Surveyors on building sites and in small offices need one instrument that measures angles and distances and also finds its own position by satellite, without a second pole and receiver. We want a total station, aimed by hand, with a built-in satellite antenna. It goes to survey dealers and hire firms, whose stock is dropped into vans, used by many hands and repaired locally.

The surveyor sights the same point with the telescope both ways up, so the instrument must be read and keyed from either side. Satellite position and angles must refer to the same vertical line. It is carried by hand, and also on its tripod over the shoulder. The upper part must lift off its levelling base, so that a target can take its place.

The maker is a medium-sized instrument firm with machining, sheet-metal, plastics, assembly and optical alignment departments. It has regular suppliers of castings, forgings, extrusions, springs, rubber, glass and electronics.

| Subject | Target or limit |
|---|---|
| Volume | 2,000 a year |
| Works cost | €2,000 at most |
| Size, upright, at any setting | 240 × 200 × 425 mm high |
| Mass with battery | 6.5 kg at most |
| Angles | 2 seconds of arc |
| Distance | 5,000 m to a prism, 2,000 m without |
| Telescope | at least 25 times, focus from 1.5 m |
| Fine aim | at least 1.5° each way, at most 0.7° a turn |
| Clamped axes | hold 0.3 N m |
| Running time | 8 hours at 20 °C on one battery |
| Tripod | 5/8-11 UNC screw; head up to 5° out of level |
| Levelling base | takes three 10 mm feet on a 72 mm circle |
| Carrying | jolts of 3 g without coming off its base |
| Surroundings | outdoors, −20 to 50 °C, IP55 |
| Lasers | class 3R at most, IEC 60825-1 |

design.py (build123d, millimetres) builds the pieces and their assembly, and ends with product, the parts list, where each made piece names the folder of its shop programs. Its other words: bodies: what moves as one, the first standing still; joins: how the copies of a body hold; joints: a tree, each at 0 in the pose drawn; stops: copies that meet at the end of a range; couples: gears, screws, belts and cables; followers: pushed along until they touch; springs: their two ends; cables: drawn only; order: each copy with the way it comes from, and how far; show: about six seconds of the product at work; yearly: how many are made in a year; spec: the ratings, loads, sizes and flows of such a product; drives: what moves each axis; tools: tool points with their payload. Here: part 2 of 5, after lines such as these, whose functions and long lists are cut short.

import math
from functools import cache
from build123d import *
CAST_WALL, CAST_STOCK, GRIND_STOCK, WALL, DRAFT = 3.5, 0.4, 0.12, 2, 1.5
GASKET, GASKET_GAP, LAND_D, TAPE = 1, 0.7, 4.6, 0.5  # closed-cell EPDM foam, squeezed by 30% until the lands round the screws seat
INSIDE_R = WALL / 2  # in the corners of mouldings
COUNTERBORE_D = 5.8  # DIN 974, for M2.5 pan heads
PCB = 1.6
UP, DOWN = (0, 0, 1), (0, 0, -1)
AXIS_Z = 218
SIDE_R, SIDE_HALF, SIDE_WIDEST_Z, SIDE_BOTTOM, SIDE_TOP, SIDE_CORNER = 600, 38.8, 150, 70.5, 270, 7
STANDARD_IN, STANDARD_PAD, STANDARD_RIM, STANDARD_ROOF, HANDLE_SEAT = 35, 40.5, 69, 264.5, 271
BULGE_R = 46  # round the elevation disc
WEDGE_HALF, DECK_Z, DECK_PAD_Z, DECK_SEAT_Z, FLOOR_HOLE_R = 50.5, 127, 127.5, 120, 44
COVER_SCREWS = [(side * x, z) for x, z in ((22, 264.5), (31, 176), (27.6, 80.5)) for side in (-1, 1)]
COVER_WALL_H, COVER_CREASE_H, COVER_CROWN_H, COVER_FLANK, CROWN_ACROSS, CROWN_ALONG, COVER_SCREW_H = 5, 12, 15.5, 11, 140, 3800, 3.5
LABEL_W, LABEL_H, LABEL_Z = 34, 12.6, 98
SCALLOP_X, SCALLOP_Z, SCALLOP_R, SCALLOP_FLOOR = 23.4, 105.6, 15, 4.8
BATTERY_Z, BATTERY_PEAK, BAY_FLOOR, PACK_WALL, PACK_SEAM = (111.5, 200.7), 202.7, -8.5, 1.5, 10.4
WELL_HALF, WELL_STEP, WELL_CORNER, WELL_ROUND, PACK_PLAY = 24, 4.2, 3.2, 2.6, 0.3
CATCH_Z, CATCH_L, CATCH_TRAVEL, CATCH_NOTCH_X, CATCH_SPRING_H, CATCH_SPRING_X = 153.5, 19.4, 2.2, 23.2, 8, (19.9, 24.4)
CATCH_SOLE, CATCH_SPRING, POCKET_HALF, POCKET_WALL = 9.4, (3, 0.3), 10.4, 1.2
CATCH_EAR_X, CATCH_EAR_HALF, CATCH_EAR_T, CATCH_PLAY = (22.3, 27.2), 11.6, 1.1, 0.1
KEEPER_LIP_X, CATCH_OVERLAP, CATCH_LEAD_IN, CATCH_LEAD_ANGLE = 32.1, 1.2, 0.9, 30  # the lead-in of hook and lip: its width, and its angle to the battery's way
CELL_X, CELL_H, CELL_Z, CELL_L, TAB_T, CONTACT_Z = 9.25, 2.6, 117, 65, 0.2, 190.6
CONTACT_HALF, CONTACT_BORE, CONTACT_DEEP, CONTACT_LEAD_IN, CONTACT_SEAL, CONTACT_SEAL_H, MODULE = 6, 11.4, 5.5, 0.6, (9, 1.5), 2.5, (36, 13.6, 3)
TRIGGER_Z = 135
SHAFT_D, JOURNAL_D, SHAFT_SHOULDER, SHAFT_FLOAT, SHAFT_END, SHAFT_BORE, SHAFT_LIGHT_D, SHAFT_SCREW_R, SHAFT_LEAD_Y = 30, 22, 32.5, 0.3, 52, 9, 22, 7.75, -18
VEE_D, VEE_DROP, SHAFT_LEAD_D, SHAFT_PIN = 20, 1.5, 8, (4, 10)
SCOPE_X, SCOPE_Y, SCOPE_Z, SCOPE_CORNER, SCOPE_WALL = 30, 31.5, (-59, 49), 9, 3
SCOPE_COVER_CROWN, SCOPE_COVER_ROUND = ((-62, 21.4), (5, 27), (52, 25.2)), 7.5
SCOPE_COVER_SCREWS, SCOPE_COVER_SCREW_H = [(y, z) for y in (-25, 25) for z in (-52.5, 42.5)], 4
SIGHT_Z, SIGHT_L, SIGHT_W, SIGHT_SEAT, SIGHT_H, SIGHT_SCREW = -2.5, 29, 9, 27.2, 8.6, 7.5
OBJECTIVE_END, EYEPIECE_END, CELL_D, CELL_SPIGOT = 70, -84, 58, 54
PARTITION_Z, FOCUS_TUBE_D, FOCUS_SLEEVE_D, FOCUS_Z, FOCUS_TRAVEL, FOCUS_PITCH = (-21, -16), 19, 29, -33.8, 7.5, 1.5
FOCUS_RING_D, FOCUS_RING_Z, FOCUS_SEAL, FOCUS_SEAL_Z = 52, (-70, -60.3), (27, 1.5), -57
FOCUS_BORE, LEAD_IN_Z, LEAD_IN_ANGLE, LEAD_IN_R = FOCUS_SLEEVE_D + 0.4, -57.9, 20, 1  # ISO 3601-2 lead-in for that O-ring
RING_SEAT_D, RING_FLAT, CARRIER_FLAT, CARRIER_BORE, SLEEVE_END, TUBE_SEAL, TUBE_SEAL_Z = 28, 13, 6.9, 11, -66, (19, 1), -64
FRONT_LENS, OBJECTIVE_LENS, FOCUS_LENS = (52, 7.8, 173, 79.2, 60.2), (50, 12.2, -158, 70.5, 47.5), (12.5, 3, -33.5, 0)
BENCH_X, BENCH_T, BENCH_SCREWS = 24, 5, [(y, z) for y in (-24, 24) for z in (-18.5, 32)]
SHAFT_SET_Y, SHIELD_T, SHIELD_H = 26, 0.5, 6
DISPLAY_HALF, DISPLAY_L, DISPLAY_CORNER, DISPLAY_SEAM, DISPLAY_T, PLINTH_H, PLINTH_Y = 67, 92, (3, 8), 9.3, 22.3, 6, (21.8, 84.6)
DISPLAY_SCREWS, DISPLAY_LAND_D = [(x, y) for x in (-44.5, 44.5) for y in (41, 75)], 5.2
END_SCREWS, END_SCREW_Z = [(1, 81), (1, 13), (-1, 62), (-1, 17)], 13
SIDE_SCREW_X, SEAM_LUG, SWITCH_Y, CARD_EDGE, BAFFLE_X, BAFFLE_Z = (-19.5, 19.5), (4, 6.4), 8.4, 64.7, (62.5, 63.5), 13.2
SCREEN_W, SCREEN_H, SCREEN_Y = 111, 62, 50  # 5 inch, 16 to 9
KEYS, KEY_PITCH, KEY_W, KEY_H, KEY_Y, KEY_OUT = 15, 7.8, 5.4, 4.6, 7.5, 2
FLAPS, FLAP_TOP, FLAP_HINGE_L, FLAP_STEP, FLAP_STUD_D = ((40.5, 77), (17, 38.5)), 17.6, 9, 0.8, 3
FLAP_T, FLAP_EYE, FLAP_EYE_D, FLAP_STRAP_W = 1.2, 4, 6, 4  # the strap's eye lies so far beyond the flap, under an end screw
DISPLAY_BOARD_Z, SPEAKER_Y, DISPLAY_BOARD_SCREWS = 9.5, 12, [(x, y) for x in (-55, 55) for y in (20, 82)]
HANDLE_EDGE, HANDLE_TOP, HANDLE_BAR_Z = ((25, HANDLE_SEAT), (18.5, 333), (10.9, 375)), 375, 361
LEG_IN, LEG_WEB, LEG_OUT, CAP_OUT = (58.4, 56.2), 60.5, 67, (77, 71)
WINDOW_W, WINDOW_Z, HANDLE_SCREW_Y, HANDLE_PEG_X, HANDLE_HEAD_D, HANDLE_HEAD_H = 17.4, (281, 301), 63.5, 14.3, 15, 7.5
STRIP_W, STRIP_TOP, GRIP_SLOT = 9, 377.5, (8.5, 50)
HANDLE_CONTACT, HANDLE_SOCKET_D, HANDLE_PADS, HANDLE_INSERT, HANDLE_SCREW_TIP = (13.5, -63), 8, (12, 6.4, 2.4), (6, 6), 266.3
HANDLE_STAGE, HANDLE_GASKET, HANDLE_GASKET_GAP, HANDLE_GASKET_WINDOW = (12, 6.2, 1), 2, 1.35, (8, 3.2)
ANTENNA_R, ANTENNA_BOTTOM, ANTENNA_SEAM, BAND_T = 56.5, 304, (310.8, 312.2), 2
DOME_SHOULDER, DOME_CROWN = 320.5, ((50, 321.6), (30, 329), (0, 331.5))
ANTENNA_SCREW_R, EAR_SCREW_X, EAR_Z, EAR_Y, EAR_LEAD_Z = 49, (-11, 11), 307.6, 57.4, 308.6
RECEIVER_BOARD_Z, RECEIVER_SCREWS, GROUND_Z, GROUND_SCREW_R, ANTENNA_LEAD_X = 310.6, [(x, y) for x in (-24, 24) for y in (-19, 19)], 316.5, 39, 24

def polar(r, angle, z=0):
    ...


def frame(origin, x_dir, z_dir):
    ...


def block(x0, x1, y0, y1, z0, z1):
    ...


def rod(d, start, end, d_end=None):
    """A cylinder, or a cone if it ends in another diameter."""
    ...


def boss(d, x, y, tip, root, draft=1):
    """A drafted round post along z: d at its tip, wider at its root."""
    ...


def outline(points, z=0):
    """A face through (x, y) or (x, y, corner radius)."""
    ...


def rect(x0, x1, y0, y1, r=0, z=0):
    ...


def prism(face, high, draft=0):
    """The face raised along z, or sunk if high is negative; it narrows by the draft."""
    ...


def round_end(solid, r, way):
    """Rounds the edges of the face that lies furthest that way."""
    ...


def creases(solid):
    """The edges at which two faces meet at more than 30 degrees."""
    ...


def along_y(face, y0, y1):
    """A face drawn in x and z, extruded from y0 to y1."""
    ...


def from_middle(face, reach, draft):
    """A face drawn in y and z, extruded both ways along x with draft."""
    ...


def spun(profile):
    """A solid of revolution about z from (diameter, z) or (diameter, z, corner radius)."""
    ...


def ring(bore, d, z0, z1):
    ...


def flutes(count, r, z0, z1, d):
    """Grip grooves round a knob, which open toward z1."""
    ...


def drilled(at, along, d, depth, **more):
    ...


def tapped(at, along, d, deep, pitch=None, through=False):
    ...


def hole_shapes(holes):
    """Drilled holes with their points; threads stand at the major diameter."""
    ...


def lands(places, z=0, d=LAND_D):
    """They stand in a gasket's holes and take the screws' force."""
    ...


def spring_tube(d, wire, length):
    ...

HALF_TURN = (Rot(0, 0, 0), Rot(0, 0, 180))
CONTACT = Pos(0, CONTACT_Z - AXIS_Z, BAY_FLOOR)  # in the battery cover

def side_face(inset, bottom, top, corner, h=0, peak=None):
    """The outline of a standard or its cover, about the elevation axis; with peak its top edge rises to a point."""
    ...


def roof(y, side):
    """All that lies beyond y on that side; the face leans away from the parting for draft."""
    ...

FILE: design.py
# ======== Side covers and battery
def crown(sunk=0):
    """All that lies under the covers' doubly curved face."""
    across, along = 36, 130
    drop = lambda k, half, radius: half ** 2 / (2 * radius) * (1 if k else -1)
    poles = [[(i * across, SIDE_WIDEST_Z - AXIS_Z + j * along, COVER_CROWN_H - sunk - drop(i, across, CROWN_ACROSS) - drop(j, along, CROWN_ALONG)) for j in (-1, 0, 1)] for i in (-1, 0, 1)]
    return Solid.extrude(Face.make_bezier_surface(poles), (0, 0, -30))


def scallop(wall=0):
    """Room for the fingers at the azimuth knob."""
    left, top, right, low = SCALLOP_X - 0.8 * wall, SCALLOP_Z - AXIS_Z + 0.8 * wall, 2 * SIDE_HALF, SIDE_BOTTOM - AXIS_Z - 20
    pocket = prism(outline([(left, low), (right, low), (right, top), (left, top, SCALLOP_R + 0.8 * wall)], SCALLOP_FLOOR - wall), 16, -14)
    return pocket.fillet(2.5 + wall, pocket.faces().sort_by(Axis.Z)[0].edges())


@cache
def cover_body(wall=0, bulge=False):
    """A side cover as a solid, or with wall the room inside it."""
    level = lambda inset, top, corner, h: side_face(inset, SIDE_BOTTOM + inset, SIDE_TOP - top, corner, h).outer_wire()
    foot, crease = -bool(wall), COVER_CREASE_H - 0.85 * wall
    with BuildPart() as cover:
        add(Solid.make_loft([level(wall, wall, SIDE_CORNER - wall, foot), level(wall + 0.2, wall + 0.2, SIDE_CORNER - wall, COVER_WALL_H - 0.55 * wall),
                             level(COVER_FLANK + 0.55 * wall, wall + 0.45, 5, crease)], ruled=True))
        step = lambda inset, h: side_face(COVER_FLANK + inset, SIDE_BOTTOM + 12 + inset, SIDE_TOP - 0.6 - inset, 4, h).outer_wire()
        add(Solid.make_loft([step(0.1 + wall, crease - 0.5), step(0.6 + wall, crease + 5.5)], ruled=True) & crown(wall))
        if bulge:
            add(spun([(0, foot), (2 * (BULGE_R - wall), foot), (2 * (BULGE_R - wall) - 0.4, 4.4 - wall, 2.4 - wall), (0, 5.4 - wall)]))
        else:
            add(scallop(wall), mode=Mode.SUBTRACT)
    return cover.part


def pack_face(inset, h):
    """The battery's outline, inset from the mouth of its bay."""
    return side_face(COVER_FLANK + inset, BATTERY_Z[0] + inset, BATTERY_Z[1] - inset, max(1.2 - inset, 0.9), h, BATTERY_PEAK - inset)


def pack_body(inset, floor, top):
    """The battery or its bay, up to top; it narrows to a well between the cover's screws."""
    half, low, high, step = WELL_HALF - inset, BATTERY_Z[0] + 0.8 + inset - AXIS_Z, BATTERY_Z[1] - 0.8 - inset - AXIS_Z, WELL_STEP + inset
    well = round_end(prism(rect(-half, half, low, high, WELL_CORNER - inset, WELL_STEP + 3), floor - WELL_STEP - 3, 0.8), WELL_ROUND - inset, DOWN)
    mouth = round_end(prism(pack_face(inset, top), step - top, 0.8), PACK_WALL / 2 - min(inset, 0), DOWN)
    return mouth.fuse(well)


def bay(wall=0):
    return pack_body(-wall - 0.1, BAY_FLOOR - wall, 17)


def catch_notches(wall=0):
    half = CATCH_L / 2 + 0.3 + wall
    return [turn * prism(rect(WELL_HALF - 2, 44, -half - 0.3, half + 0.3, 0, 17), WALL - wall - 17, 1.1) for turn in (Pos(0, CATCH_Z - AXIS_Z, 0) * t for t in HALF_TURN)]


def cover_counterbores():
    return [boss(COUNTERBORE_D, x, z - AXIS_Z, COVER_SCREW_H, 16, 0.6) for x, z in COVER_SCREWS]


def side_cover(bulge):
    with BuildPart() as cover:
        add(cover_body(0, bulge))
        with BuildPart(mode=Mode.PRIVATE) as room:
            add(cover_body(WALL, bulge))
            if not bulge:
                add(bay(1.8), mode=Mode.SUBTRACT)
                fillet([edge for edge in room.edges(Select.NEW) if edge.center().Z > COVER_WALL_H], INSIDE_R)
                add(catch_notches(WALL), mode=Mode.SUBTRACT)
            add([boss(COUNTERBORE_D + 2.8, x, z - AXIS_Z, 0, 14) for x, z in COVER_SCREWS], mode=Mode.SUBTRACT)
            add([prism(rect(x - 3.8, x + 3.8, z - AXIS_Z, SIDE_TOP - AXIS_Z), 14, -1) for x, z in COVER_SCREWS if z > AXIS_Z], mode=Mode.SUBTRACT)
        add(room.part, mode=Mode.SUBTRACT)
        add(lands((x, z - AXIS_Z) for x, z in COVER_SCREWS))
        add(cover_counterbores() + [rod(2.9, (x, z - AXIS_Z, -1), (x, z - AXIS_Z, 5)) for x, z in COVER_SCREWS], mode=Mode.SUBTRACT)
        mark = [prism(outline([(side * 4.8, -0.6), (side * 16.2, -0.2), (side * 16.2, 0.2), (side * 4.8, 0.6)], 12), 5) for side in (-1, 1)] + [rod(1.6, (0, 0, 12), (0, 0, 17))]
        add([shape - crown(0.4) for shape in mark], mode=Mode.SUBTRACT)  # the mark for the instrument's height
        label = lambda inset: prism(rect(inset - LABEL_W / 2, LABEL_W / 2 - inset, LABEL_Z - AXIS_Z - LABEL_H / 2 + inset, LABEL_Z - AXIS_Z + LABEL_H / 2 - inset, 1.6 - inset, 13), 5)
        add((label(0) & crown(-0.5)) - crown(1))
        add(label(1) - crown(0.2), mode=Mode.SUBTRACT)
    return cover.part


def make_battery_cover():
    with BuildPart() as cover:
        add(side_cover(False))
        add(bay(1.8) & block(-50, 50, -200, 0, -20, 1))
        add([bay(), *catch_notches(), *cover_counterbores()], mode=Mode.SUBTRACT)
        add(CONTACT * prism(rect(*[way * (CONTACT_HALF + 0.05) for way in (-1, 1)] * 2, 0, 0.5), -3.5), mode=Mode.SUBTRACT)
        add(boss(7, 0, CATCH_Z - AXIS_Z, BAY_FLOOR - 0.6, BAY_FLOOR + 1, 10), mode=Mode.SUBTRACT)  # clears the battery's sprue mark
    return cover.part


def make_encoder_cover():
    with BuildPart() as cover:
        add(side_cover(True))
        add([boss(15, 0, TRIGGER_Z - AXIS_Z, 11.8, 14)])
        add([rod(10.1, (0, TRIGGER_Z - AXIS_Z, 11), (0, TRIGGER_Z - AXIS_Z, 14.2)), boss(13, 0, TRIGGER_Z - AXIS_Z, 14.2, 17, 3)], mode=Mode.SUBTRACT)
    return cover.part


def pack_tub(wall=0):
    return pack_body(PACK_PLAY + wall, BAY_FLOOR + wall, PACK_SEAM + bool(wall))


def catch_way():
    return Pos(0, CATCH_Z - AXIS_Z, 0) * prism(rect(-32, 32, -CATCH_L / 2 - 0.35, CATCH_L / 2 + 0.35, 0, PACK_SEAM), CATCH_SOLE - 0.1 - PACK_SEAM, 5)


def pocket_walls(high):
    """They shut each catch off from the cells, from the weld seam on, seat its spring and guide its ears."""
    seat, out = CATCH_SPRING_X[0], CATCH_EAR_HALF + POCKET_WALL
    wall = prism(rect(seat - POCKET_WALL, 26.6, -out, out, 0, PACK_SEAM), high, -0.5) - prism(rect(seat, 40, -POCKET_HALF, POCKET_HALF, 0, PACK_SEAM), high, 0.5)
    return [Pos(0, CATCH_Z - AXIS_Z, 0) * turn * wall for turn in HALF_TURN]


POCKET_DRAINS = [(side * (CATCH_SPRING_X[0] + 1.15), CATCH_Z - AXIS_Z - POCKET_HALF + 1.2) for side in (-1, 1)]


def make_battery_tub():
    """The contacts' nose enters the bore in its floor, whose wall the O-ring seals wherever the battery lies in its play; the protection module closes the bore."""
    bore, lead = CONTACT_BORE, CONTACT_LEAD_IN
    with BuildPart() as tub:
        add(pack_tub())
        add(pack_tub(PACK_WALL), mode=Mode.SUBTRACT)
        for z in (CELL_Z - PACK_WALL, CELL_Z + CELL_L):
            add(prism(rect(-6, 6, z - AXIS_Z, z + PACK_WALL - AXIS_Z, 0, BAY_FLOOR + 1), 7, 1))
        add(CONTACT * boss(bore + 3.8, 0, 0, CONTACT_DEEP, 1))
        add([CONTACT * spun([(0, 0), (bore + 2 * lead, 0), (bore, lead), (bore, CONTACT_DEEP + 1), (0, CONTACT_DEEP + 1)]), catch_way()], mode=Mode.SUBTRACT)
        add([wall & pack_tub(0.5) for wall in pocket_walls(BAY_FLOOR - PACK_SEAM)])
        add([rod(1.4, (x, y, BAY_FLOOR), (x, y, BAY_FLOOR + PACK_WALL)) for x, y in POCKET_DRAINS], mode=Mode.SUBTRACT)
    return tub.part


def pack_lid(wall=0):
    inset = PACK_PLAY + (1.6 * wall or 0.1)
    rims = [pack_face(inset, PACK_SEAM - 2 * bool(wall)), pack_face(inset + 0.15, PACK_SEAM + 8)]
    return Solid.make_loft([rim.outer_wire() for rim in rims], ruled=True) & crown(1.1 * wall)


def catch_windows():
    return [Pos(0, CATCH_Z - AXIS_Z, 0) * turn * prism(rect(CATCH_NOTCH_X - 0.3, 32, -CATCH_L / 2 - 0.55, CATCH_L / 2 + 0.55, 0, 16), PACK_SEAM - 16, 3) for turn in HALF_TURN]


CATCH_GUIDE_HALF = CATCH_EAR_HALF + 0.2


def catch_guides():
    """The slots in which the catches' ears run."""
    slot = block(CATCH_SPRING_X[0], CATCH_EAR_X[1] + 0.3, -CATCH_GUIDE_HALF, CATCH_GUIDE_HALF, PACK_SEAM, PACK_SEAM + CATCH_EAR_T + 2 * CATCH_PLAY)
    return [Pos(0, CATCH_Z - AXIS_Z, 0) * turn * slot for turn in HALF_TURN]


def make_battery_face():
    y, half = CATCH_Z - AXIS_Z, CATCH_GUIDE_HALF
    with BuildPart() as face:
        add(pack_lid())
        add(prism(pack_face(PACK_PLAY + PACK_WALL + 0.05, PACK_SEAM), -1, 3) - block(-40, 40, y - half - 1.4, y + half + 1.4, 0, 20))  # the tongue that locates it and takes the weld
        add(catch_windows(), mode=Mode.SUBTRACT)
        add(pack_lid(PACK_WALL), mode=Mode.SUBTRACT)
        add([wall & crown(1) for wall in pocket_walls(5)])
        add(catch_guides(), mode=Mode.SUBTRACT)
    return face.part


CATCH_LEAD_H = CATCH_LEAD_IN / math.tan(math.radians(CATCH_LEAD_ANGLE))


def catch_profile():
    """Toe under the battery's face, spring seat, thumb pad and hook."""
    seat, tip = CATCH_SPRING_X[1], KEEPER_LIP_X + CATCH_OVERLAP
    return outline([(22.2, 10.3), (seat, 10.3), (seat, 6.2), (25.7, 6.2), (25.7, CATCH_SOLE), (30, CATCH_SOLE), (30, 2.2), (tip - CATCH_LEAD_IN, 2.2), (tip, 2.2 + CATCH_LEAD_H), (tip, 3.9),
                    (31.7, 3.9), (31.7, 8.1), (35.8, 6), (35.8, 7.1), (27.8, 12.2), (27.8, 12.8), (25.8, 12.8), (25.8, 11.6), (22.2, 11.6)])


def make_battery_catch():
    """Its long ears run between tub and face and keep it from cocking; its sole runs on the tub's wall. The contacts' springs hold the battery out against the hooks, 0.5 mm off the bay's floor at most."""
    ear = PACK_SEAM + CATCH_PLAY
    with BuildPart() as catch:
        add([Plane.XZ * prism(catch_profile(), way * CATCH_L / 2, 0.5) for way in (1, -1)])
        add(block(*CATCH_EAR_X, -CATCH_EAR_HALF, CATCH_EAR_HALF, ear, ear + CATCH_EAR_T))
    return catch.part


def make_catch_keeper():
    """The catch's hook snaps under its lip."""
    lip, top = KEEPER_LIP_X, 5.7
    section = outline([(36.1, WALL), (38.7, WALL), (38.6, 5.1), (36.1, 6.7), (36.1, top), (lip + CATCH_LEAD_IN, top), (lip, top - CATCH_LEAD_H), (lip, 4), (36.1, 4)])
    with BuildPart() as keeper:
        add([Plane.XZ * prism(section, way * (CATCH_L / 2 + 0.25), 0.5) for way in (1, -1)])
    return keeper.part


def make_catch_spring():
    return spring_tube(*CATCH_SPRING, CATCH_SPRING_X[1] - CATCH_SPRING_X[0])


# ======== Displays
def display_face(inset, z):
    return rect(inset - DISPLAY_HALF, DISPLAY_HALF - inset, inset, DISPLAY_L - inset, tuple(max(r - inset, 1.4) for r in DISPLAY_CORNER), z)


def plinth_face(inset, z):
    return rect(inset - WEDGE_HALF + 0.4, WEDGE_HALF - 0.4 - inset, PLINTH_Y[0] + inset, PLINTH_Y[1] - inset, (max(1.5 - inset, 1.2), max(4 - inset, 1.2)), z)


DISPLAY_RIM = DISPLAY_SEAM - GASKET_GAP


def display_back_body(wall=0):
    top = DISPLAY_RIM + bool(wall)
    with BuildPart() as back:
        add(prism(display_face(wall, top), wall - top, 1))
        fillet(back.faces().sort_by(Axis.Z)[0].edges(), INSIDE_R)
        add(prism(plinth_face(0.85 * wall, wall), -PLINTH_H, 2))
        fillet(back.faces().filter_by(Plane.XY).sort_by(Axis.Z)[1].inner_wires()[0].edges(), INSIDE_R + wall / 2)
        if wall:
            fillet(back.faces().sort_by(Axis.Z)[0].edges(), 0.8 * INSIDE_R)  # clears the screws' heads
    return back.part


# Round the seam, x pointing out: two screws in each end, and two in each long side, which keep its gasket squeezed
SEAM_SCREWS = [*(Pos(side * DISPLAY_HALF, y) * Rot(0, 0, 90 - 90 * side) for side, y in END_SCREWS), *(Pos(x, y) * Rot(0, 0, turn) for y, turn in ((DISPLAY_L, 90), (0, -90)) for x in SIDE_SCREW_X)]
SEAM_LUG_TOP = END_SCREW_Z + SEAM_LUG[1] / 2


def seam_screw_holes(d, sunk, deep, **more):
    return [drilled((at * Pos(-sunk, 0, END_SCREW_Z)).position, -Plane(at).x_dir, d, deep, **more) for at in SEAM_SCREWS]


DISPLAY_LUG_HOLES = seam_screw_holes(1.6, WALL + 0.2, 6, tap=2, tap_depth=5, pitch=0.4)
DISPLAY_SEAM_HOLES = seam_screw_holes(2.1, 0.1, 4)[:2] + seam_screw_holes(2.2, 0.1, 4, countersink=4.5)[2:]  # the first two screws hold the flaps' straps under pan heads


def display_back_moulding():
    with BuildPart() as back:
        add(display_back_body())
        add(display_back_body(WALL), mode=Mode.SUBTRACT)
        for at in SEAM_SCREWS:
            out, half = -WALL - 0.05, SEAM_LUG[1] / 2
            add(at * prism(rect(out - SEAM_LUG[0], out, -half, half, 0.5, WALL - 0.5), SEAM_LUG_TOP - WALL + 0.5, 0.8))
            add(at * prism(rect(out - 1, out + 1, 0.2 - half, half - 0.2, 0, WALL - 0.5), DISPLAY_RIM - WALL + 0.5, 0.8))
        for x, y in DISPLAY_BOARD_SCREWS:
            add(boss(5, x, y, DISPLAY_BOARD_Z, WALL - 0.5))
            add(rod(1.8, (x, y, WALL + 0.5), (x, y, DISPLAY_BOARD_Z)), mode=Mode.SUBTRACT)
        for start, top in ((WALL - 0.5, DISPLAY_RIM), (WALL + 0.6, DISPLAY_BOARD_Z)):  # ribs carry the board under the keys
            add([prism(rect(x - 0.7, x + 0.7, start, 13, 0, WALL - 0.5), top - WALL + 0.5, 1) for x in (-48, -12, 12, 48)])
        add(lands(DISPLAY_SCREWS, -PLINTH_H, DISPLAY_LAND_D))
        add([rod(3.4, (x, y, -PLINTH_H - 1), (x, y, 0)) for x, y in DISPLAY_SCREWS], mode=Mode.SUBTRACT)
        add(prism(rect(-12, 12, 44, 62, 3, -PLINTH_H), WALL), mode=Mode.SUBTRACT)  # way for the loom
        with Locations((0, SPEAKER_Y, WALL)), GridLocations(3, 3, 4, 2):  # speaker grille
            Hole(0.9, WALL)
    return back.part


def make_display_back():
    with BuildPart() as back:
        add(display_back_moulding())
        add(hole_shapes(DISPLAY_LUG_HOLES), mode=Mode.SUBTRACT)
    return back.part


def display_front_body(wall=0):
    low = DISPLAY_SEAM - bool(wall)
    with BuildPart() as front:
        add(prism(display_face(wall, low), DISPLAY_T - wall - low, 1))
        fillet(front.faces().sort_by(Axis.Z)[-1].edges(), 0.6 if wall else 1.5)
    return front.part


KEY_X = [(i - (KEYS - 1) / 2) * KEY_PITCH for i in range(KEYS)]
FLAP_LAP = 1.5


def key_face(x, grow, z):
    return rect(x - KEY_W / 2 - grow, x + KEY_W / 2 + grow, KEY_Y - KEY_H / 2 - grow, KEY_Y + KEY_H / 2 + grow, 1.3 + grow, z)


def port_notches():
    return [prism(rect(DISPLAY_HALF - 3, DISPLAY_HALF + 2, y0 + FLAP_LAP, y1 - FLAP_LAP, 0, DISPLAY_SEAM), FLAP_TOP - FLAP_LAP - DISPLAY_SEAM, 3) for y0, y1 in FLAPS]


def display_front_moulding():
    with BuildPart() as front:
        add(display_front_body())
        add(display_front_body(WALL), mode=Mode.SUBTRACT)
        add(prism(rect(-SCREEN_W / 2 - 1, SCREEN_W / 2 + 1, SCREEN_Y - SCREEN_H / 2 - 1, SCREEN_Y + SCREEN_H / 2 + 1, 1.5, DISPLAY_T), -WALL, 20), mode=Mode.SUBTRACT)
        add([prism(key_face(x, 0.2, DISPLAY_T), -WALL) for x in KEY_X], mode=Mode.SUBTRACT)
        add(port_notches(), mode=Mode.SUBTRACT)
        add(prism(rect(BAFFLE_X[0] - 0.1, BAFFLE_X[1] + 0.1, FLAPS[0][0] + 0.5, FLAPS[0][1] - 0.5, 0, DISPLAY_T - 1), BAFFLE_Z - DISPLAY_T + 1, 0.8))  # keeps a slipped card out of the housing
    return front.part


def make_display_front():
    with BuildPart() as front:
        add(display_front_moulding())
        add(hole_shapes(DISPLAY_SEAM_HOLES), mode=Mode.SUBTRACT)
    return front.part


def keypad_face(inset, z=0):
    return rect(KEY_X[0] - 5 + inset, KEY_X[-1] + 5 - inset, KEY_Y - 4.5 + inset, KEY_Y + 4.5 - inset, max(2 - inset, 0.6), z)


def skirt_notches():
    """They pass the lugs of the lower side's screws."""
    half, foot = SEAM_LUG[1] / 2 + 0.7, DISPLAY_BOARD_Z + PCB
    return [prism(rect(x - half, x + half, 1, KEY_Y - 2, 0, foot), SEAM_LUG_TOP + 0.3 - foot, 4) for x in SIDE_SCREW_X]


def make_keypad():
    """Fifteen keys on a web. Its skirt stands on the board and holds the web against a narrow foam gasket, too lightly to lift the seam; a stem under each key presses its switch."""
    web, foot = DISPLAY_T - WALL - GASKET_GAP, DISPLAY_BOARD_Z + PCB
    with BuildPart() as keypad:
        add(prism(keypad_face(0, foot), web - foot, 0.6))
        add([prism(keypad_face(1.2, foot), web - 0.9 - foot, 0.6), *skirt_notches()], mode=Mode.SUBTRACT)
        add([prism(key_face(x, 0, web), GASKET_GAP + WALL + KEY_OUT, 3) for x in KEY_X])
        add([boss(2.4, x, SWITCH_Y, foot + 2.6, web - 0.7, 3) for x in KEY_X])
    return keypad.part


def make_keypad_gasket():
    with BuildPart() as gasket:
        with BuildSketch():
            add(keypad_face(0))
            add(keypad_face(1.7), mode=Mode.SUBTRACT)
        extrude(amount=GASKET)
    return gasket.part


def flap(y0, y1, tab, hinge):
    half, high = (y1 - y0) / 2, FLAP_TOP - DISPLAY_SEAM
    neck = hinge * (half - FLAP_HINGE_L)
    top = [(hinge * half, high, 1.5), (neck, high), (neck - hinge, high + FLAP_STEP), (-hinge * half, high + FLAP_STEP, 1.5)][::hinge]
    with BuildPart() as plug:
        add(prism(outline([(-half, 0.9, 1.5), (tab - 5, 0.9), (tab - 3.5, 0), (tab + 3.5, 0), (tab + 5, 0.9), (half, 0.9, 1.5), *top]), FLAP_T, 3))
        add(boss(FLAP_STUD_D, hinge * (half - FLAP_HINGE_L / 2), high / 2 + 0.45, 1.5, 1, 10))
        eye, level = hinge * (half + FLAP_EYE), END_SCREW_Z - DISPLAY_SEAM
        add([block(hinge * (half - 1), eye, level - FLAP_STRAP_W / 2, level + FLAP_STRAP_W / 2, 0, FLAP_T), boss(FLAP_EYE_D, eye, level, FLAP_T, 0, 3)])  # the strap that keeps it
        add(rod(2.1, (eye, level, -1), (eye, level, FLAP_T + 1)), mode=Mode.SUBTRACT)
        add(prism(rect(FLAP_LAP - half - 0.25, half - FLAP_LAP + 0.25, 0, high - FLAP_LAP + 0.3, 0.5), -WALL, 2))
    return plug.part


def make_card_flap():
    """Hollow, so that the cards can stand close under it."""
    half = (FLAPS[0][1] - FLAPS[0][0]) / 2 - FLAP_LAP - 0.75
    with BuildPart() as plug:
        add(flap(*FLAPS[0], -8, 1))
        add(prism(rect(-half, half, 1, FLAP_TOP - DISPLAY_SEAM - FLAP_LAP - 0.7, 0.5, -WALL), WALL, 2), mode=Mode.SUBTRACT)
    return plug.part


def make_usb_flap():
    return flap(*FLAPS[1], 2.5, -1)


def make_screen_tape():
    """Foam tape that bonds and seals the screen."""
    with BuildPart() as tape:
        with BuildSketch():
            RectangleRounded(SCREEN_W + 7.4, SCREEN_H + 7.4, 1.5)
            RectangleRounded(SCREEN_W + 1, SCREEN_H + 1, 1, mode=Mode.SUBTRACT)
        extrude(amount=TAPE)
    return tape.part


def make_display_seam_gasket():
    with BuildPart() as gasket:
        with BuildSketch():
            add(display_face(0.1, 0))
            add(display_face(WALL, 0), mode=Mode.SUBTRACT)
        extrude(amount=GASKET)
    return gasket.part


def make_display_gasket():
    with BuildPart() as gasket:
        with BuildSketch():
            add(plinth_face(0.2, 0))
            add(rect(-39.5, 39.5, PLINTH_Y[0] + 3.6, PLINTH_Y[1] - 3.6, 3), mode=Mode.SUBTRACT)
            with Locations(DISPLAY_SCREWS):
                Circle(DISPLAY_LAND_D / 2 + 0.15, mode=Mode.SUBTRACT)
        extrude(amount=GASKET)
    return gasket.part


# ======== Handle and antenna
def handle_face(inset=0, lift=0):
    """The outline of a handle leg, in x and z; lift raises its foot."""
    (x0, z0), (x1, z1), (x2, z2) = HANDLE_EDGE
    right = [(x0 - inset, z0 + inset + lift), (x1 - inset, z1), (x2 - 0.8 * inset, z2 - inset)]
    left = [(-x, z) for x, z in right[::-1]]
    ridge = (0, z2 - inset + 0.12)
    face = Face(Wire([Edge.make_line(left[2], right[0]), Edge.make_three_point_arc(*right), Edge.make_line(right[2], ridge), Edge.make_line(ridge, left[0]), Edge.make_three_point_arc(*left)]))
    return face.fillet_2d(max(4 - inset, 1), face.vertices().sort_by(Axis.Y)[-3:-1])


def window_face(grow=0, z=0):
    return rect(-WINDOW_W / 2 - grow, WINDOW_W / 2 + grow, WINDOW_Z[0] - grow, WINDOW_Z[1] + grow, (1.2 + grow, 2.5 + grow), z)


LEGS = [turn * frame((0, -LEG_OUT, 0), (1, 0, 0), (0, -1, 0)) for turn in HALF_TURN]  # z out of the leg, y up
CAP_PEG_Z, CAP_LIFT = (320, 346), 0.5
HANDLE_STAGE_Y, HANDLE_PAD_Z = -LEG_WEB - HANDLE_PADS[1] / 2, HANDLE_SEAT + HANDLE_STAGE[2] + HANDLE_GASKET_GAP
HANDLE_PAD_TOP = HANDLE_PAD_Z + HANDLE_PADS[2]


def leg_channel():
    """Above the arch it reaches on into the bar."""
    with BuildPart() as channel:
        add(prism(handle_face(2.4), GRIP_SLOT[1] + 2.6 - LEG_OUT, 1))
        add([block(-30, 30, HANDLE_SEAT, HANDLE_BAR_Z - 8, -20, LEG_WEB - LEG_OUT), LEGS[0].inverse() * handle_arch(2.8)], mode=Mode.SUBTRACT)
        fillet([edge for edge in creases(channel.part) if edge.center().Z < -1 and abs(edge.center().Y - HANDLE_BAR_Z + 8) > 1], INSIDE_R)
    return channel.part

def leg_openings(leg):
    """The window, the slot by which the handle screw goes in, the holes for the antenna's screws and lead, and in the first leg the seat of the lead's contact pads."""
    slot = lambda x, half, top: rect(x - half, x + half, HANDLE_SEAT - 1, top)
    web, half = LEG_WEB - LEG_OUT, 5
    pads = [prism(slot(HANDLE_CONTACT[0], wide, top), web, 0.6) for wide, top in ((HANDLE_PADS[0] / 2 + 0.15, HANDLE_PAD_TOP + 0.07), (1.2, HANDLE_PAD_TOP + 3))] * (leg is LEGS[0])
    return [prism(window_face(0.1), LEG_IN[1] - LEG_OUT, 0.6), prism(slot(0, 2.15, WINDOW_Z[0] + 1), HANDLE_SCREW_Y - 2.2 - LEG_OUT, 0.6), *pads,
            prism(rect(-half - 0.5, half + 0.5, EAR_LEAD_Z - 2.2, EAR_LEAD_Z + 1.8, 1, web + 0.1), LEG_IN[1] - LEG_WEB - 0.1, 1), *(rod(3.2, (x, EAR_Z, web + 0.1), (x, EAR_Z, LEG_IN[1] - LEG_OUT)) for x in EAR_SCREW_X)]


def handle_arch(wall=0):
    """The room between the legs."""
    low, high, top = LEG_IN[0] + wall, LEG_IN[1] + wall, HANDLE_BAR_Z + wall
    return from_middle(outline([(-low, HANDLE_SEAT - 1), (low, HANDLE_SEAT - 1), (high, top, 12 + wall), (-high, top, 12 + wall)]), 30, -0.6)


def peg_holes():
    return [rod(d, (0, z, 0), (0, z, -5)) for z, d in zip(CAP_PEG_Z, (3.15, 3.6))]


def grip_face():
    return rect(-GRIP_SLOT[0], GRIP_SLOT[0], -GRIP_SLOT[1], GRIP_SLOT[1], 3, HANDLE_TOP + 1)


def grip_slot():
    return round_end(prism(grip_face(), HANDLE_BAR_Z + 1.8 - HANDLE_TOP, 1), 1.5 * INSIDE_R, DOWN)


def make_handle():
    """Both pegs stand on one side, so it goes on only with its contacts over their socket."""
    with BuildPart() as handle:
        add(along_y(handle_face(), -LEG_OUT, LEG_OUT))
        add(handle_arch(), mode=Mode.SUBTRACT)
        fillet([e for e in handle.edges() if abs(e.center().Y) < LEG_IN[0] + 0.5 and abs(e.center().X) > 12 and HANDLE_SEAT + 1 < e.center().Z < HANDLE_BAR_Z + 0.5], 2)
        add(grip_slot(), mode=Mode.SUBTRACT)
        add([prism(rect(-GRIP_SLOT[0] - 1, GRIP_SLOT[0] + 1, y - 1, y + 1, 0, HANDLE_BAR_Z + 2), HANDLE_TOP - HANDLE_BAR_Z - 4, 1) for y in (-36, -12, 12, 36)])
        for leg in LEGS:
            add(leg * leg_channel(), mode=Mode.SUBTRACT)
            root = LEG_WEB - LEG_OUT - 0.3
            add([leg * prism(window_face(2.5, root), -root, 1), leg * prism(rect(-4.7, 4.7, HANDLE_SEAT + 1, WINDOW_Z[0] - 1, 0, root), -root, 1), *(leg * boss(6.4, 0, z, 0, root) for z in CAP_PEG_Z)])
            if leg is LEGS[0]:  # a roof backs the contact pads
                add(leg * prism(rect(4, HANDLE_EDGE[0][0] - 1.8, HANDLE_SEAT + 1, HANDLE_PAD_TOP + 2, 0, root), -root, 1))
            add([leg * shape for shape in (*leg_openings(leg), *peg_holes())], mode=Mode.SUBTRACT)
        add([boss(3.2, -HANDLE_PEG_X, side * HANDLE_SCREW_Y, HANDLE_SEAT - 2.5, HANDLE_SEAT) for side in (-1, 1)])
    return handle.part


def make_handle_gasket():
    """Round the pins, between their socket and the handle's contact pads."""
    with BuildPart() as gasket:
        with BuildSketch():
            RectangleRounded(*HANDLE_STAGE[:2], 0.8)
            RectangleRounded(*HANDLE_GASKET_WINDOW, 0.8, mode=Mode.SUBTRACT)
        extrude(amount=HANDLE_GASKET)
    return gasket.part


def cap_slope(sunk=0):
    """All that lies under the cap's leaning face."""
    low, high = (y - LEG_OUT - sunk for y in CAP_OUT)
    return Plane.YZ.offset(-30) * prism(outline([(HANDLE_SEAT - 1, -2), (HANDLE_TOP + 1, -2), (HANDLE_TOP + 1, high), (HANDLE_SEAT - 1, low)]), 60)


def handle_cap_body(wall=0):
    with BuildPart() as cap:
        add(prism(Pos(0, 0, -bool(wall)) * handle_face(wall, CAP_LIFT), 12, 1) & cap_slope(wall))
        if wall:
            add([prism(window_face(1.6), 12, -1), *(boss(3, 0, z, -4, 9, 0.5) for z in CAP_PEG_Z)], mode=Mode.SUBTRACT)
            fillet([edge for edge in creases(cap.part) if edge.center().Z > 1], INSIDE_R)
        else:
            fillet([e for e in cap.faces().sort_by(Axis.Z)[-1].edges() if e.center().Y > HANDLE_SEAT + 1], 2.5)
    return cap.part


def make_handle_cap():
    with BuildPart() as cap:
        add(handle_cap_body())
        add(handle_cap_body(WALL), mode=Mode.SUBTRACT)
        add(prism(outline([(-15.6, HANDLE_SEAT + CAP_LIFT + 0.25), (15.6, HANDLE_SEAT + CAP_LIFT + 0.25), (14.8, 276.4, 2), (-14.8, 276.4, 2)], 8.5), 4) & cap_slope(-1))
        add([boss(3, 0, z, -4, 0, 0.5) for z in CAP_PEG_Z])
        add(prism(window_face(0.15, 12), -12, 0.6), mode=Mode.SUBTRACT)
        fillet(cap.faces().filter_by(lambda face: face.normal_at().Z > 0.9).sort_by(SortBy.AREA)[-1].inner_wires()[0].edges(), 0.8)
    return cap.part


def make_grip_strip():
    with BuildPart() as strip:
        add(prism(rect(-STRIP_W / 2, STRIP_W / 2, -LEG_OUT - 2, LEG_OUT + 2, 3, HANDLE_TOP), STRIP_TOP - HANDLE_TOP, 3))
        fillet(strip.faces().sort_by(Axis.Z)[-1].edges(), 1.8)
        add(prism(rect(-GRIP_SLOT[0], GRIP_SLOT[0], -GRIP_SLOT[1], GRIP_SLOT[1], 3, HANDLE_TOP), -2, 1))
    return strip.part


HANDLE_HEAD_FLUTES, HANDLE_FLUTE_D, HANDLE_FLUTE_R = 24, 1.5, HANDLE_HEAD_D / 2 + 0.35
HANDLE_SCREW_HOLES = [drilled((0, -HANDLE_HEAD_D / 2, HANDLE_HEAD_H / 2), (0, 1, 0), 2.2, HANDLE_HEAD_D + 1)]


def handle_screw_blank():
    tip = HANDLE_SCREW_TIP - WINDOW_Z[0]
    return spun([(0, tip), (3.2, tip), (4, tip + 0.4), (4, tip + 7.5), (3, tip + 7.5), (3, tip + 9.5), (4, tip + 9.5), (4, 0), (HANDLE_HEAD_D - 0.8, 0), (HANDLE_HEAD_D, 0.4),
                 (HANDLE_HEAD_D, HANDLE_HEAD_H - 0.7), (HANDLE_HEAD_D - 1.4, HANDLE_HEAD_H), (0, HANDLE_HEAD_H)])


def make_handle_screw():
    with BuildPart() as screw:
        add(handle_screw_blank())
        with PolarLocations(HANDLE_FLUTE_R, HANDLE_HEAD_FLUTES, 180 / HANDLE_HEAD_FLUTES):
            Cylinder(HANDLE_FLUTE_D / 2, 2 * HANDLE_HEAD_H + 1, mode=Mode.SUBTRACT)
        add(hole_shapes(HANDLE_SCREW_HOLES), mode=Mode.SUBTRACT)
    return screw.part


ANTENNA_SCREWS = [polar(ANTENNA_SCREW_R, a)[:2] for a in (35, 145, 215, 325)]
DOME_SEAT = ANTENNA_BOTTOM + 4.5
GROUND_SCREWS = [polar(GROUND_SCREW_R, a)[:2] for a in (0, 120, 240)]
EAR_HOLES = [drilled((x, side * EAR_Y, EAR_Z), (0, -side, 0), 2.3, 7.5) for side in (-1, 1) for x in EAR_SCREW_X]


def lead_notch():
    """The lead is laid into it with its grommet, and the band closes it."""
    return prism(rect(-2.1, 2.1, -EAR_Y - 1, 4.5 - ANTENNA_R, 0, ANTENNA_SEAM[0]), EAR_LEAD_Z - 2 - ANTENNA_SEAM[0], 3)


def tray_body(wall=0):
    top, d = ANTENNA_SEAM[0] + bool(wall), 2 * (ANTENNA_R - wall)
    return spun([(0, ANTENNA_BOTTOM + wall), (d - 1, ANTENNA_BOTTOM + wall, 0 if wall else 3), (d, top), (0, top)])


def tray_moulding():
    floor, seam = ANTENNA_BOTTOM + WALL - 0.5, ANTENNA_SEAM[0]
    with BuildPart() as tray:
        add(tray_body())
        add([turn * prism(rect(-15, 15, ANTENNA_R - 3.6, EAR_Y + 0.1, 1, seam), ANTENNA_BOTTOM + 0.6 - seam, 1.4) for turn in HALF_TURN])
        add([tray_body(WALL + 0.4), lead_notch()], mode=Mode.SUBTRACT)
        add([prism(rect(x - 2.6, x + 2.6, *sorted((side * (EAR_Y - 10), side * (EAR_Y - 3))), 0.5, floor), seam - floor - 0.4, 1) for x in EAR_SCREW_X for side in (-1, 1)])
        for points, top in ((RECEIVER_SCREWS, RECEIVER_BOARD_Z), (GROUND_SCREWS, GROUND_Z)):
            add([boss(4.8, x, y, top, floor) for x, y in points])
            add([rod(1.8, (x, y, max(top - 7, ANTENNA_BOTTOM + 1.2)), (x, y, top)) for x, y in points], mode=Mode.SUBTRACT)
        add([boss(7.6, x, y, DOME_SEAT, floor) for x, y in ANTENNA_SCREWS])
        add([shape for x, y in ANTENNA_SCREWS for shape in (boss(4.6, x, y, ANTENNA_BOTTOM + 2.5, ANTENNA_BOTTOM), rod(2.5, (x, y, ANTENNA_BOTTOM), (x, y, seam)))], mode=Mode.SUBTRACT)
    return tray.part


def make_antenna_tray():
    with BuildPart() as tray:
        add(tray_moulding())
        add(hole_shapes(EAR_HOLES), mode=Mode.SUBTRACT)
    return tray.part


def dome_body(wall=0):
    low, d = ANTENNA_SEAM[1] - bool(wall), 2 * (ANTENNA_R - wall)
    (r0, z0), (r1, z1), (_, z2) = DOME_CROWN
    return spun([(0, low), (d, low), (d - 0.6, DOME_SHOULDER - wall, 3 - wall), (2 * r0 - 0.6 * wall, z0 - wall, 4 + wall), (2 * r1 - 0.6 * wall, z1 + 0.4 - wall, 40 - wall), (20, z2 - wall, 60), (0, z2 - wall)])


def make_antenna_dome():
    seat = DOME_SEAT
    with BuildPart() as dome:
        add(dome_body())
        add(dome_body(WALL), mode=Mode.SUBTRACT)
        add([boss(4.8, x, y, seat, DOME_SHOULDER + 0.3) for x, y in ANTENNA_SCREWS])
        add([rod(1.8, (x, y, seat), (x, y, seat + 9)) for x, y in ANTENNA_SCREWS], mode=Mode.SUBTRACT)
    return dome.part


def make_antenna_band():
    with BuildPart() as band:
        with BuildSketch():
            Circle(ANTENNA_R + 0.1)
            Circle(ANTENNA_R - 3.2, mode=Mode.SUBTRACT)
        extrude(amount=BAND_T)
    return band.part


def make_ground_plane():
    with BuildPart() as plane:
        with BuildSketch():
            Circle(44)
            with Locations(GROUND_SCREWS):
                Circle(1.25, mode=Mode.SUBTRACT)
            with Locations((ANTENNA_LEAD_X, 0)):
                Circle(4, mode=Mode.SUBTRACT)
        extrude(amount=1)
    return plane.part


# ======== Telescope
def scope_face(inset=0, z=0, front=None, rear=None):
    """The outline of the body and its covers, in y and z."""
    return rect(inset - SCOPE_Y, SCOPE_Y - inset, SCOPE_Z[0] + (rear or inset), SCOPE_Z[1] - (front or inset), max(SCOPE_CORNER - inset, 2), z)


OBJECTIVE_WALL = 6
SCOPE_HOLES = [*(tapped((side * SCOPE_X, y, z), (-side, 0, 0), 2.5, 6.5) for side in (-1, 1) for y, z in SCOPE_COVER_SCREWS),
               *(tapped((side * BENCH_X, y, z), (-side, 0, 0), 2.5, 6) for side in (-1, 1) for y, z in BENCH_SCREWS),
               *(tapped((SHAFT_D / 2 + 5.6, side * SHAFT_SET_Y, 0), (-1, 0, 0), 4, 5.6, through=True) for side in (-1, 1)),
               drilled((-SHAFT_D / 2 - 5.6, SHAFT_SET_Y, 0), (1, 0, 0), SHAFT_PIN[0] - 0.1, 7.5, ream=SHAFT_PIN[0] - 0.02),
               *(tapped((side * SCOPE_X, 0, SCOPE_Z[1] - OBJECTIVE_WALL / 2), (-side, 0, 0), 2.5, 3, through=True) for side in (-1, 1))]


def scope_room(side):
    mouth = SCOPE_X + 1
    return Plane.YZ * prism(scope_face(SCOPE_WALL - 0.3, side * mouth, OBJECTIVE_WALL - 0.7), -side * mouth, DRAFT)


def scope_cores():
    """The cored holes, by the way they open."""
    (rear, front), (seat, nose) = SCOPE_Z, PARTITION_Z
    return {**{way: rod(SHAFT_D - 1.8, (0, side * (SHAFT_SET_Y - 5), 0), (0, side * (SCOPE_Y + 2), 0), SHAFT_D - 0.7) for way, side in (("-Y", -1), ("+Y", 1))},
            "+Z": boss(CELL_SPIGOT - 1.8, 0, 0, front - OBJECTIVE_WALL - 1, front + 2, 2.5),
            "-Z": spun([(0, rear - 2), (FOCUS_SLEEVE_D - 0.2, rear - 2), (FOCUS_SLEEVE_D - 1, rear + 5), (FOCUS_SLEEVE_D - 2.2, seat - 1.2), (18, seat - 1.2), (17.2, nose + 1), (0, nose + 1)])}


def telescope_casting(stock=0):
    """A frame, open toward both covers; stock lies on the faces that are machined."""
    reach, (rear, front) = SCOPE_X + stock, SCOPE_Z
    with BuildPart() as body:
        add(from_middle(scope_face(-0.5), reach, 0.95))
        add(rod(CELL_D, (0, 0, front - OBJECTIVE_WALL), (0, 0, front + 0.5 + stock)))
        add([scope_room(side) for side in (-1, 1)], mode=Mode.SUBTRACT)
        for side in (-1, 1):
            corner = lambda y, z: outline([(y + a * math.copysign(1, y), z + b * math.copysign(1, z), 3.1 * (a == b)) for a, b in ((-3.2, -3.2), (4.4, -3.2), (4.4, 4.4), (-3.2, 4.4))], side * reach)
            add([Plane.YZ * prism(corner(y, z), -side * reach, -1.2) for y, z in SCOPE_COVER_SCREWS])
            add([Plane.YZ * prism(rect(*sorted((y - math.copysign(4, y), math.copysign(SCOPE_Y - 1, y))), z - 3.8, z + 3.8, 2), side * BENCH_X - 0.6 * (side > 0), DRAFT) for y, z in BENCH_SCREWS])
            add(rod(SHAFT_D + 9, (0, side * (SHAFT_SET_Y - 5), 0), (0, side * (SCOPE_Y - 1), 0), SHAFT_D + 10.6) & (Pos(0, 0, -100) * roof(SHAFT_SET_Y - 4, side)))
        add([Plane.YZ * boss(6.2, y, z, BENCH_X + stock, BENCH_X - 1, 5) for y, z in BENCH_SCREWS])  # the optical bench's pads
        add(from_middle(rect(1 - SCOPE_Y, SCOPE_Y - 1, PARTITION_Z[0] - 0.8, PARTITION_Z[1] + 0.4), 16, DRAFT))
        add(list(scope_cores().values()), mode=Mode.SUBTRACT)
    return body.part


def focus_bore():
    """Its mouth is a cone that blends into the bore, and squeezes the O-ring gently as the sleeve goes in."""
    mouth, seat = SCOPE_Z[0] - 1, PARTITION_Z[0]
    wide = FOCUS_BORE + 2 * (LEAD_IN_Z - mouth) * math.tan(math.radians(LEAD_IN_ANGLE))
    return spun([(0, mouth), (wide, mouth), (FOCUS_BORE, LEAD_IN_Z, LEAD_IN_R), (FOCUS_BORE, seat), (0, seat)])


def make_telescope_body():
    front = SCOPE_Z[1]
    with BuildPart() as body:
        add(telescope_casting())
        add([rod(SHAFT_D, (0, -SCOPE_Y - 1, 0), (0, SCOPE_Y + 1, 0)), rod(CELL_SPIGOT, (0, 0, front - OBJECTIVE_WALL - 1), (0, 0, front + 1)),
             focus_bore(), rod(20, (0, 0, PARTITION_Z[0]), (0, 0, PARTITION_Z[1] + 1))], mode=Mode.SUBTRACT)
        add(hole_shapes(SCOPE_HOLES), mode=Mode.SUBTRACT)
    return body.part


@cache
def scope_cover_body(wall=0):
    arc = [(z, h - wall) for z, h in SCOPE_COVER_CROWN]
    side = Face(Wire([Edge.make_three_point_arc(*arc), *Wire.make_polygon([arc[2], (arc[2][0], -2), (arc[0][0], -2), arc[0]], close=False).edges()]))
    with BuildPart() as cover:
        add(prism(scope_face(wall, -bool(wall)), 29, 2))
        add(Plane.YZ.offset(-40) * prism(side, 80), mode=Mode.INTERSECT)
        fillet(cover.faces().sort_by(Axis.Z)[-1].edges(), SCOPE_COVER_ROUND - wall)
    return cover.part


def scope_counterbores():
    return [boss(COUNTERBORE_D, y, z, SCOPE_COVER_SCREW_H, 30) for y, z in SCOPE_COVER_SCREWS]


SIGHT_SCREWS = [(side * SIGHT_SCREW, SIGHT_Z) for side in (-1, 1)]


def make_telescope_cover():
    with BuildPart() as cover:
        add(scope_cover_body())
        with BuildPart(mode=Mode.PRIVATE) as room:
            add(scope_cover_body(WALL))
            add([Pos(y + math.copysign(3, y), z + math.copysign(3, z)) * prism(rect(-8, 8, -8, 8, 5, 28), -29.5, 1) for y, z in SCOPE_COVER_SCREWS], mode=Mode.SUBTRACT)
            add([boss(4.8, x, y, SIGHT_SEAT - 7, SIGHT_SEAT) for x, y in SIGHT_SCREWS], mode=Mode.SUBTRACT)
            fillet([edge for edge in creases(room.part) if edge.center().Z > 0 and abs(edge.center().Z - SIGHT_SEAT + 7) > 0.01], INSIDE_R)
        add(room.part, mode=Mode.SUBTRACT)
        add(prism(rect(-11.5, 11.5, SIGHT_Z - SIGHT_L / 2 - 1, SIGHT_Z + SIGHT_L / 2 + 1, 2, SIGHT_SEAT - 1.4), 1.4, 15))
        add(lands(SCOPE_COVER_SCREWS))
        add(scope_counterbores() + [rod(2.9, (y, z, -1), (y, z, SCOPE_COVER_SCREW_H)) for y, z in SCOPE_COVER_SCREWS], mode=Mode.SUBTRACT)
        add([rod(1.8, (x, y, SIGHT_SEAT - 5.6), (x, y, SIGHT_SEAT)) for x, y in SIGHT_SCREWS], mode=Mode.SUBTRACT)
    return cover.part


def make_telescope_gasket():
    with BuildPart() as gasket:
        with BuildSketch():
            add(scope_face())
            add(scope_face(3.1), mode=Mode.SUBTRACT)
            with Locations(SCOPE_COVER_SCREWS):
                Circle(4.7)
                Circle(LAND_D / 2 + 0.15, mode=Mode.SUBTRACT)
        extrude(amount=GASKET)
    return gasket.part


SIGHT_HOLES = [drilled((side * SIGHT_SCREW, 0, 1.8), DOWN, 2.5, 3) for side in (-1, 1)]
SIGHT_BORE_H, SIGHT_SEAT_Y, SIGHT_LENS = 4.5, 12, (5, 2, 13.1)  # lens: diameter, thickness, radius


def sight_moulding():
    """A coarse sight: a tube along y with two feet and a pip. The lens at the eye's end shows the mark, 24 mm ahead in its focal plane, at infinity."""
    half = SIGHT_W / 2
    with BuildPart() as sight:
        for way in (1, -1):
            add(Plane.XZ * prism(rect(-half, half, 0, SIGHT_H, (0.3, 2.5)), way * SIGHT_L / 2, 0.5))
            add(Plane.XZ * prism(rect(-SIGHT_SCREW - 3, SIGHT_SCREW + 3, 0, 1.8), way * 3.5, 0.5))
        for way in (1, -1):
            add(rod(4.1, (0, 0, SIGHT_BORE_H), (0, way * SIGHT_SEAT_Y, SIGHT_BORE_H), 4.3), mode=Mode.SUBTRACT)
            add(rod(SIGHT_LENS[0] + 0.05, (0, way * SIGHT_SEAT_Y, SIGHT_BORE_H), (0, way * SIGHT_L / 2, SIGHT_BORE_H), SIGHT_LENS[0] + 0.15), mode=Mode.SUBTRACT)
        with Locations((0, 0, SIGHT_H - 0.2)):
            Sphere(1)
    return sight.part


def make_sight():
    with BuildPart() as sight:
        add(sight_moulding())
        add(hole_shapes(SIGHT_HOLES), mode=Mode.SUBTRACT)
    return sight.part


def sag(radius, r):
    """How far a lens's face has fallen back from its vertex at r."""
    return math.copysign(abs(radius) - math.sqrt(radius ** 2 - r ** 2), radius) if radius else 0


def rear_at(lens, d=None):
    """The z of a lens's rear face at that diameter, or at its edge."""
    return round(lens[4] + sag(lens[2], (d or lens[0]) / 2), 2)


def front_at(lens, d=None):
    return round(lens[4] + lens[1] - sag(lens[3], (d or lens[0]) / 2), 2)


# Sighting: an air-spaced objective of f 105 and a focus lens of f -42 give f 261, and the eyepiece of f 8.7 magnifies 30 times, from 1.2 m to infinity.
# At infinity a point is blurred by 0.5 seconds in yellow light and 6 in white. The exit pupil lies 11 mm behind the eyepiece.
# Ranging: each laser's lens is set so that the objective collimates the beam that the sending mirror throws out. The echo is folded back by the
# beam splitter. A graded wheel before it takes the echo down by up to 10,000 times.
CLEAR_D, CELL_STOP_D, OBJECTIVE_THREAD, OBJECTIVE_RELIEF, OBJECTIVE_RING_L = 50, 47, 54, (63.2, 64.7), 5.5
OBJECTIVE_RING_Z, CELL_SEAT = front_at(FRONT_LENS, CLEAR_D), SCOPE_Z[1] + 0.5


CELL_DIMPLES = [drilled((side * (CELL_SPIGOT - 0.03) / 2, 0, SCOPE_Z[1] - OBJECTIVE_WALL / 2), (-side, 0, 0), 2.4, 0.45) for side in (-1, 1)]


def make_objective_cell():
    """Its two seats set the lenses' air space. Two cone-point screws in its dimples clock its mirrors and keep it on its seat; retaining compound fills and seals the fit."""
    low, d, nut, (relief, start) = SCOPE_Z[1] - OBJECTIVE_WALL, CELL_SPIGOT - 0.03, OBJECTIVE_THREAD, OBJECTIVE_RELIEF
    wide, narrow = FRONT_LENS[0] + 0.1, OBJECTIVE_LENS[0] + 0.1
    front, rear = rear_at(FRONT_LENS, narrow), rear_at(OBJECTIVE_LENS)
    with BuildPart() as cell:
        add(spun([(CELL_STOP_D, low), (d - 1, low), (d, low + 0.5), (d, CELL_SEAT), (CELL_D, CELL_SEAT), (CELL_D, OBJECTIVE_END - 1), (CELL_D - 2, OBJECTIVE_END), (nut, OBJECTIVE_END),
                  (nut, start), (nut + 0.4, start), (nut + 0.4, relief), (wide, relief), (wide, front), (narrow, front), (narrow, rear), (CELL_STOP_D, rear)]))
        add(hole_shapes(CELL_DIMPLES), mode=Mode.SUBTRACT)
    return cell.part


OBJECTIVE_RING_TOP = OBJECTIVE_RING_Z + OBJECTIVE_RING_L


def objective_ring_blank():
    low, top, d = OBJECTIVE_RING_Z, OBJECTIVE_RING_TOP, OBJECTIVE_THREAD
    return spun([(CLEAR_D, low), (d - 1, low), (d, low + 0.5), (d, top - 0.5), (d - 1, top), (CLEAR_D, top)])


def make_objective_ring():
    """Slotted for a lens spanner."""
    with BuildPart() as nut:
        add(objective_ring_blank())
        add(block(-CELL_D, CELL_D, -0.75, 0.75, OBJECTIVE_RING_TOP - 1.2, OBJECTIVE_RING_TOP + 1), mode=Mode.SUBTRACT)
    return nut.part


FOCUS_COLLAR_Z, FOCUS_TUBE_END, FOCUS_SLOT_W, PRISM_Z, RETICLE_Z = PARTITION_Z[0] - 2, -69.8, 2.1, -63.7, -66
FOCUS_RELIEF, FOCUS_LENS_Z, RING_SHOULDER, TUBE_SHOULDER = (-48, -45), FOCUS_Z + 9.5, FOCUS_RING_Z[1] - 2, SLEEVE_END - 0.1
RETICLE_D, RETICLE_BORE, RETICLE_END, RETICLE_FLANGE_D, FIELD_STOP, RETICLE_WASHER = 10, 14, -72.3, 16.8, (7, 0.5), (13.4, 16.8, 0.6)
TUBE_THREAD, COVER_THREAD, EYEPIECE_THREAD, RUN_OUT = 18, 30, 13, 1
SEAL_GROOVE = (0.8, 1.4)  # depth and width for a cord of 1 mm


def focus_tube_blank():
    (seat, nose), d, end, cap, nut = PARTITION_Z, FOCUS_TUBE_D - 0.04, FOCUS_TUBE_END, TUBE_SHOULDER, TUBE_THREAD
    return spun([(RETICLE_BORE, end), (nut - 0.6, end), (nut, end + 0.3), (nut, cap - RUN_OUT), (nut - 0.8, cap - RUN_OUT), (nut - 0.8, cap), (d - 0.4, cap), (d, cap + 0.4), (d, FOCUS_COLLAR_Z),
                 (28, FOCUS_COLLAR_Z), (28, seat), (18.5, seat), (18.5, seat + 1.5), (20, seat + 1.5), (20, nose - 0.5), (19, nose), (16, nose), (16, PRISM_Z), (RETICLE_BORE, PRISM_Z)])


def make_focus_tube():
    """Fixed; the ends of its slot stop the focus pin, beyond infinity and beyond the nearest focus."""
    with BuildPart() as tube:
        add(focus_tube_blank())
        with BuildSketch(Plane.YZ):
            with Locations((0, FOCUS_Z)):
                SlotCenterToCenter(2 * FOCUS_TRAVEL - 0.1, FOCUS_SLOT_W, rotation=90)
        extrude(amount=FOCUS_TUBE_D, mode=Mode.SUBTRACT)
    return tube.part


TUBE_GROOVE = (TUBE_SEAL[0] + 2 * SEAL_GROOVE[0], (TUBE_SEAL_Z - SEAL_GROOVE[1] / 2, TUBE_SEAL_Z + SEAL_GROOVE[1] / 2))


def focus_sleeve_blank():
    rear, front, d, (relief, end) = SLEEVE_END, FOCUS_COLLAR_Z - 0.1, FOCUS_SLEEVE_D, FOCUS_RELIEF
    sleeve = spun([(FOCUS_TUBE_D, rear), (RING_SEAT_D - 1, rear), (RING_SEAT_D, rear + 0.5), (RING_SEAT_D, RING_SHOULDER), (d, RING_SHOULDER), (d, front), (25, front), (25, end), (25.4, end), (25.4, relief),
                   (23, relief), (23, relief - 3), (FOCUS_TUBE_D + 1, relief - 3), (FOCUS_TUBE_D, relief - 3.5)])
    return sleeve - ring(FOCUS_SEAL[0], d + 1, FOCUS_SEAL_Z - 1, FOCUS_SEAL_Z + 1) - ring(0, TUBE_GROOVE[0], *TUBE_GROOVE[1])


def make_focus_sleeve():
    """Turns on the tube; its M25 x 1.5 thread drives the focus nut. Soft, greased O-rings seal it to body and tube, and keep the setting. The ring drives it by a flat."""
    with BuildPart() as sleeve:
        add(focus_sleeve_blank())
        add(block(RING_FLAT, FOCUS_SLEEVE_D, -10, 10, SLEEVE_END, RING_SHOULDER), mode=Mode.SUBTRACT)
    return sleeve.part


FOCUS_PIN_HOLES = [drilled((12.5, 0, FOCUS_Z), (-1, 0, 0), 2, 8.5)]


def make_focus_nut():
    with BuildPart() as nut:
        add(spun([(FOCUS_TUBE_D + 0.1, FOCUS_Z - 3), (23, FOCUS_Z - 3), (25, FOCUS_Z - 2), (25, FOCUS_Z + 2), (23, FOCUS_Z + 3), (FOCUS_TUBE_D + 0.1, FOCUS_Z + 3)]))
        add(hole_shapes(FOCUS_PIN_HOLES), mode=Mode.SUBTRACT)
    return nut.part


CARRIER_Z = (FOCUS_Z - 3, FOCUS_LENS_Z + 3.8)
CARRIER_HOLES = [*FOCUS_PIN_HOLES, drilled((0, -8, sum(CARRIER_Z) / 2), (0, 1, 0), 2.05, 4)]


def lens_carrier_blank():
    (rear, front), seat = CARRIER_Z, FOCUS_LENS[0] + 0.05
    return spun([(CARRIER_BORE, rear), (15.2, rear), (15.96, rear + 0.4), (15.96, front), (seat, front), (seat, FOCUS_LENS_Z), (CARRIER_BORE, FOCUS_LENS_Z)])


def make_lens_carrier():
    """A ball plunger keeps the two edges of its flat on the tube's wall, so it slides as in a vee, without play."""
    with BuildPart() as carrier:
        add(lens_carrier_blank())
        add([block(-8, 8, CARRIER_FLAT, 9, *CARRIER_Z), *hole_shapes(CARRIER_HOLES)], mode=Mode.SUBTRACT)
    return carrier.part


def make_focus_ring():
    (rear, front), d, bore, web, hub = FOCUS_RING_Z, FOCUS_RING_D, RING_SEAT_D + 0.04, SLEEVE_END, RING_SHOULDER
    with BuildPart() as knob:
        add(spun([(bore, web), (d - 5.4, web, 1), (d - 5.1, rear), (d - 0.6, rear, 2), (d, front), (d - 4.8, front), (d - 5.2, web + 2.2, 1), (bore + 4.2, web + 2.2, 0.8), (bore + 4, hub), (bore + 0.08, hub)]))
        add(along_y(outline([(RING_FLAT + 0.02, web), (bore / 2 + 0.5, web), (bore / 2 + 0.5, hub), (RING_FLAT + 0.06, hub)]), -5.4, 5.4))
        add(flutes(40, d / 2 + 0.35, front - 1.5, rear, 2), mode=Mode.SUBTRACT)
    return knob.part


EYEPIECE_NOSE_D, EYEPIECE_LAND_D, EYEPIECE_HEAD_D, EYEPIECE_NECK, EYEPIECE_THREAD_Z = 10.4, 14, 22, -80.6, (-76.2, -73)
RETICLE_KEY = (1, 0.8)  # width and depth
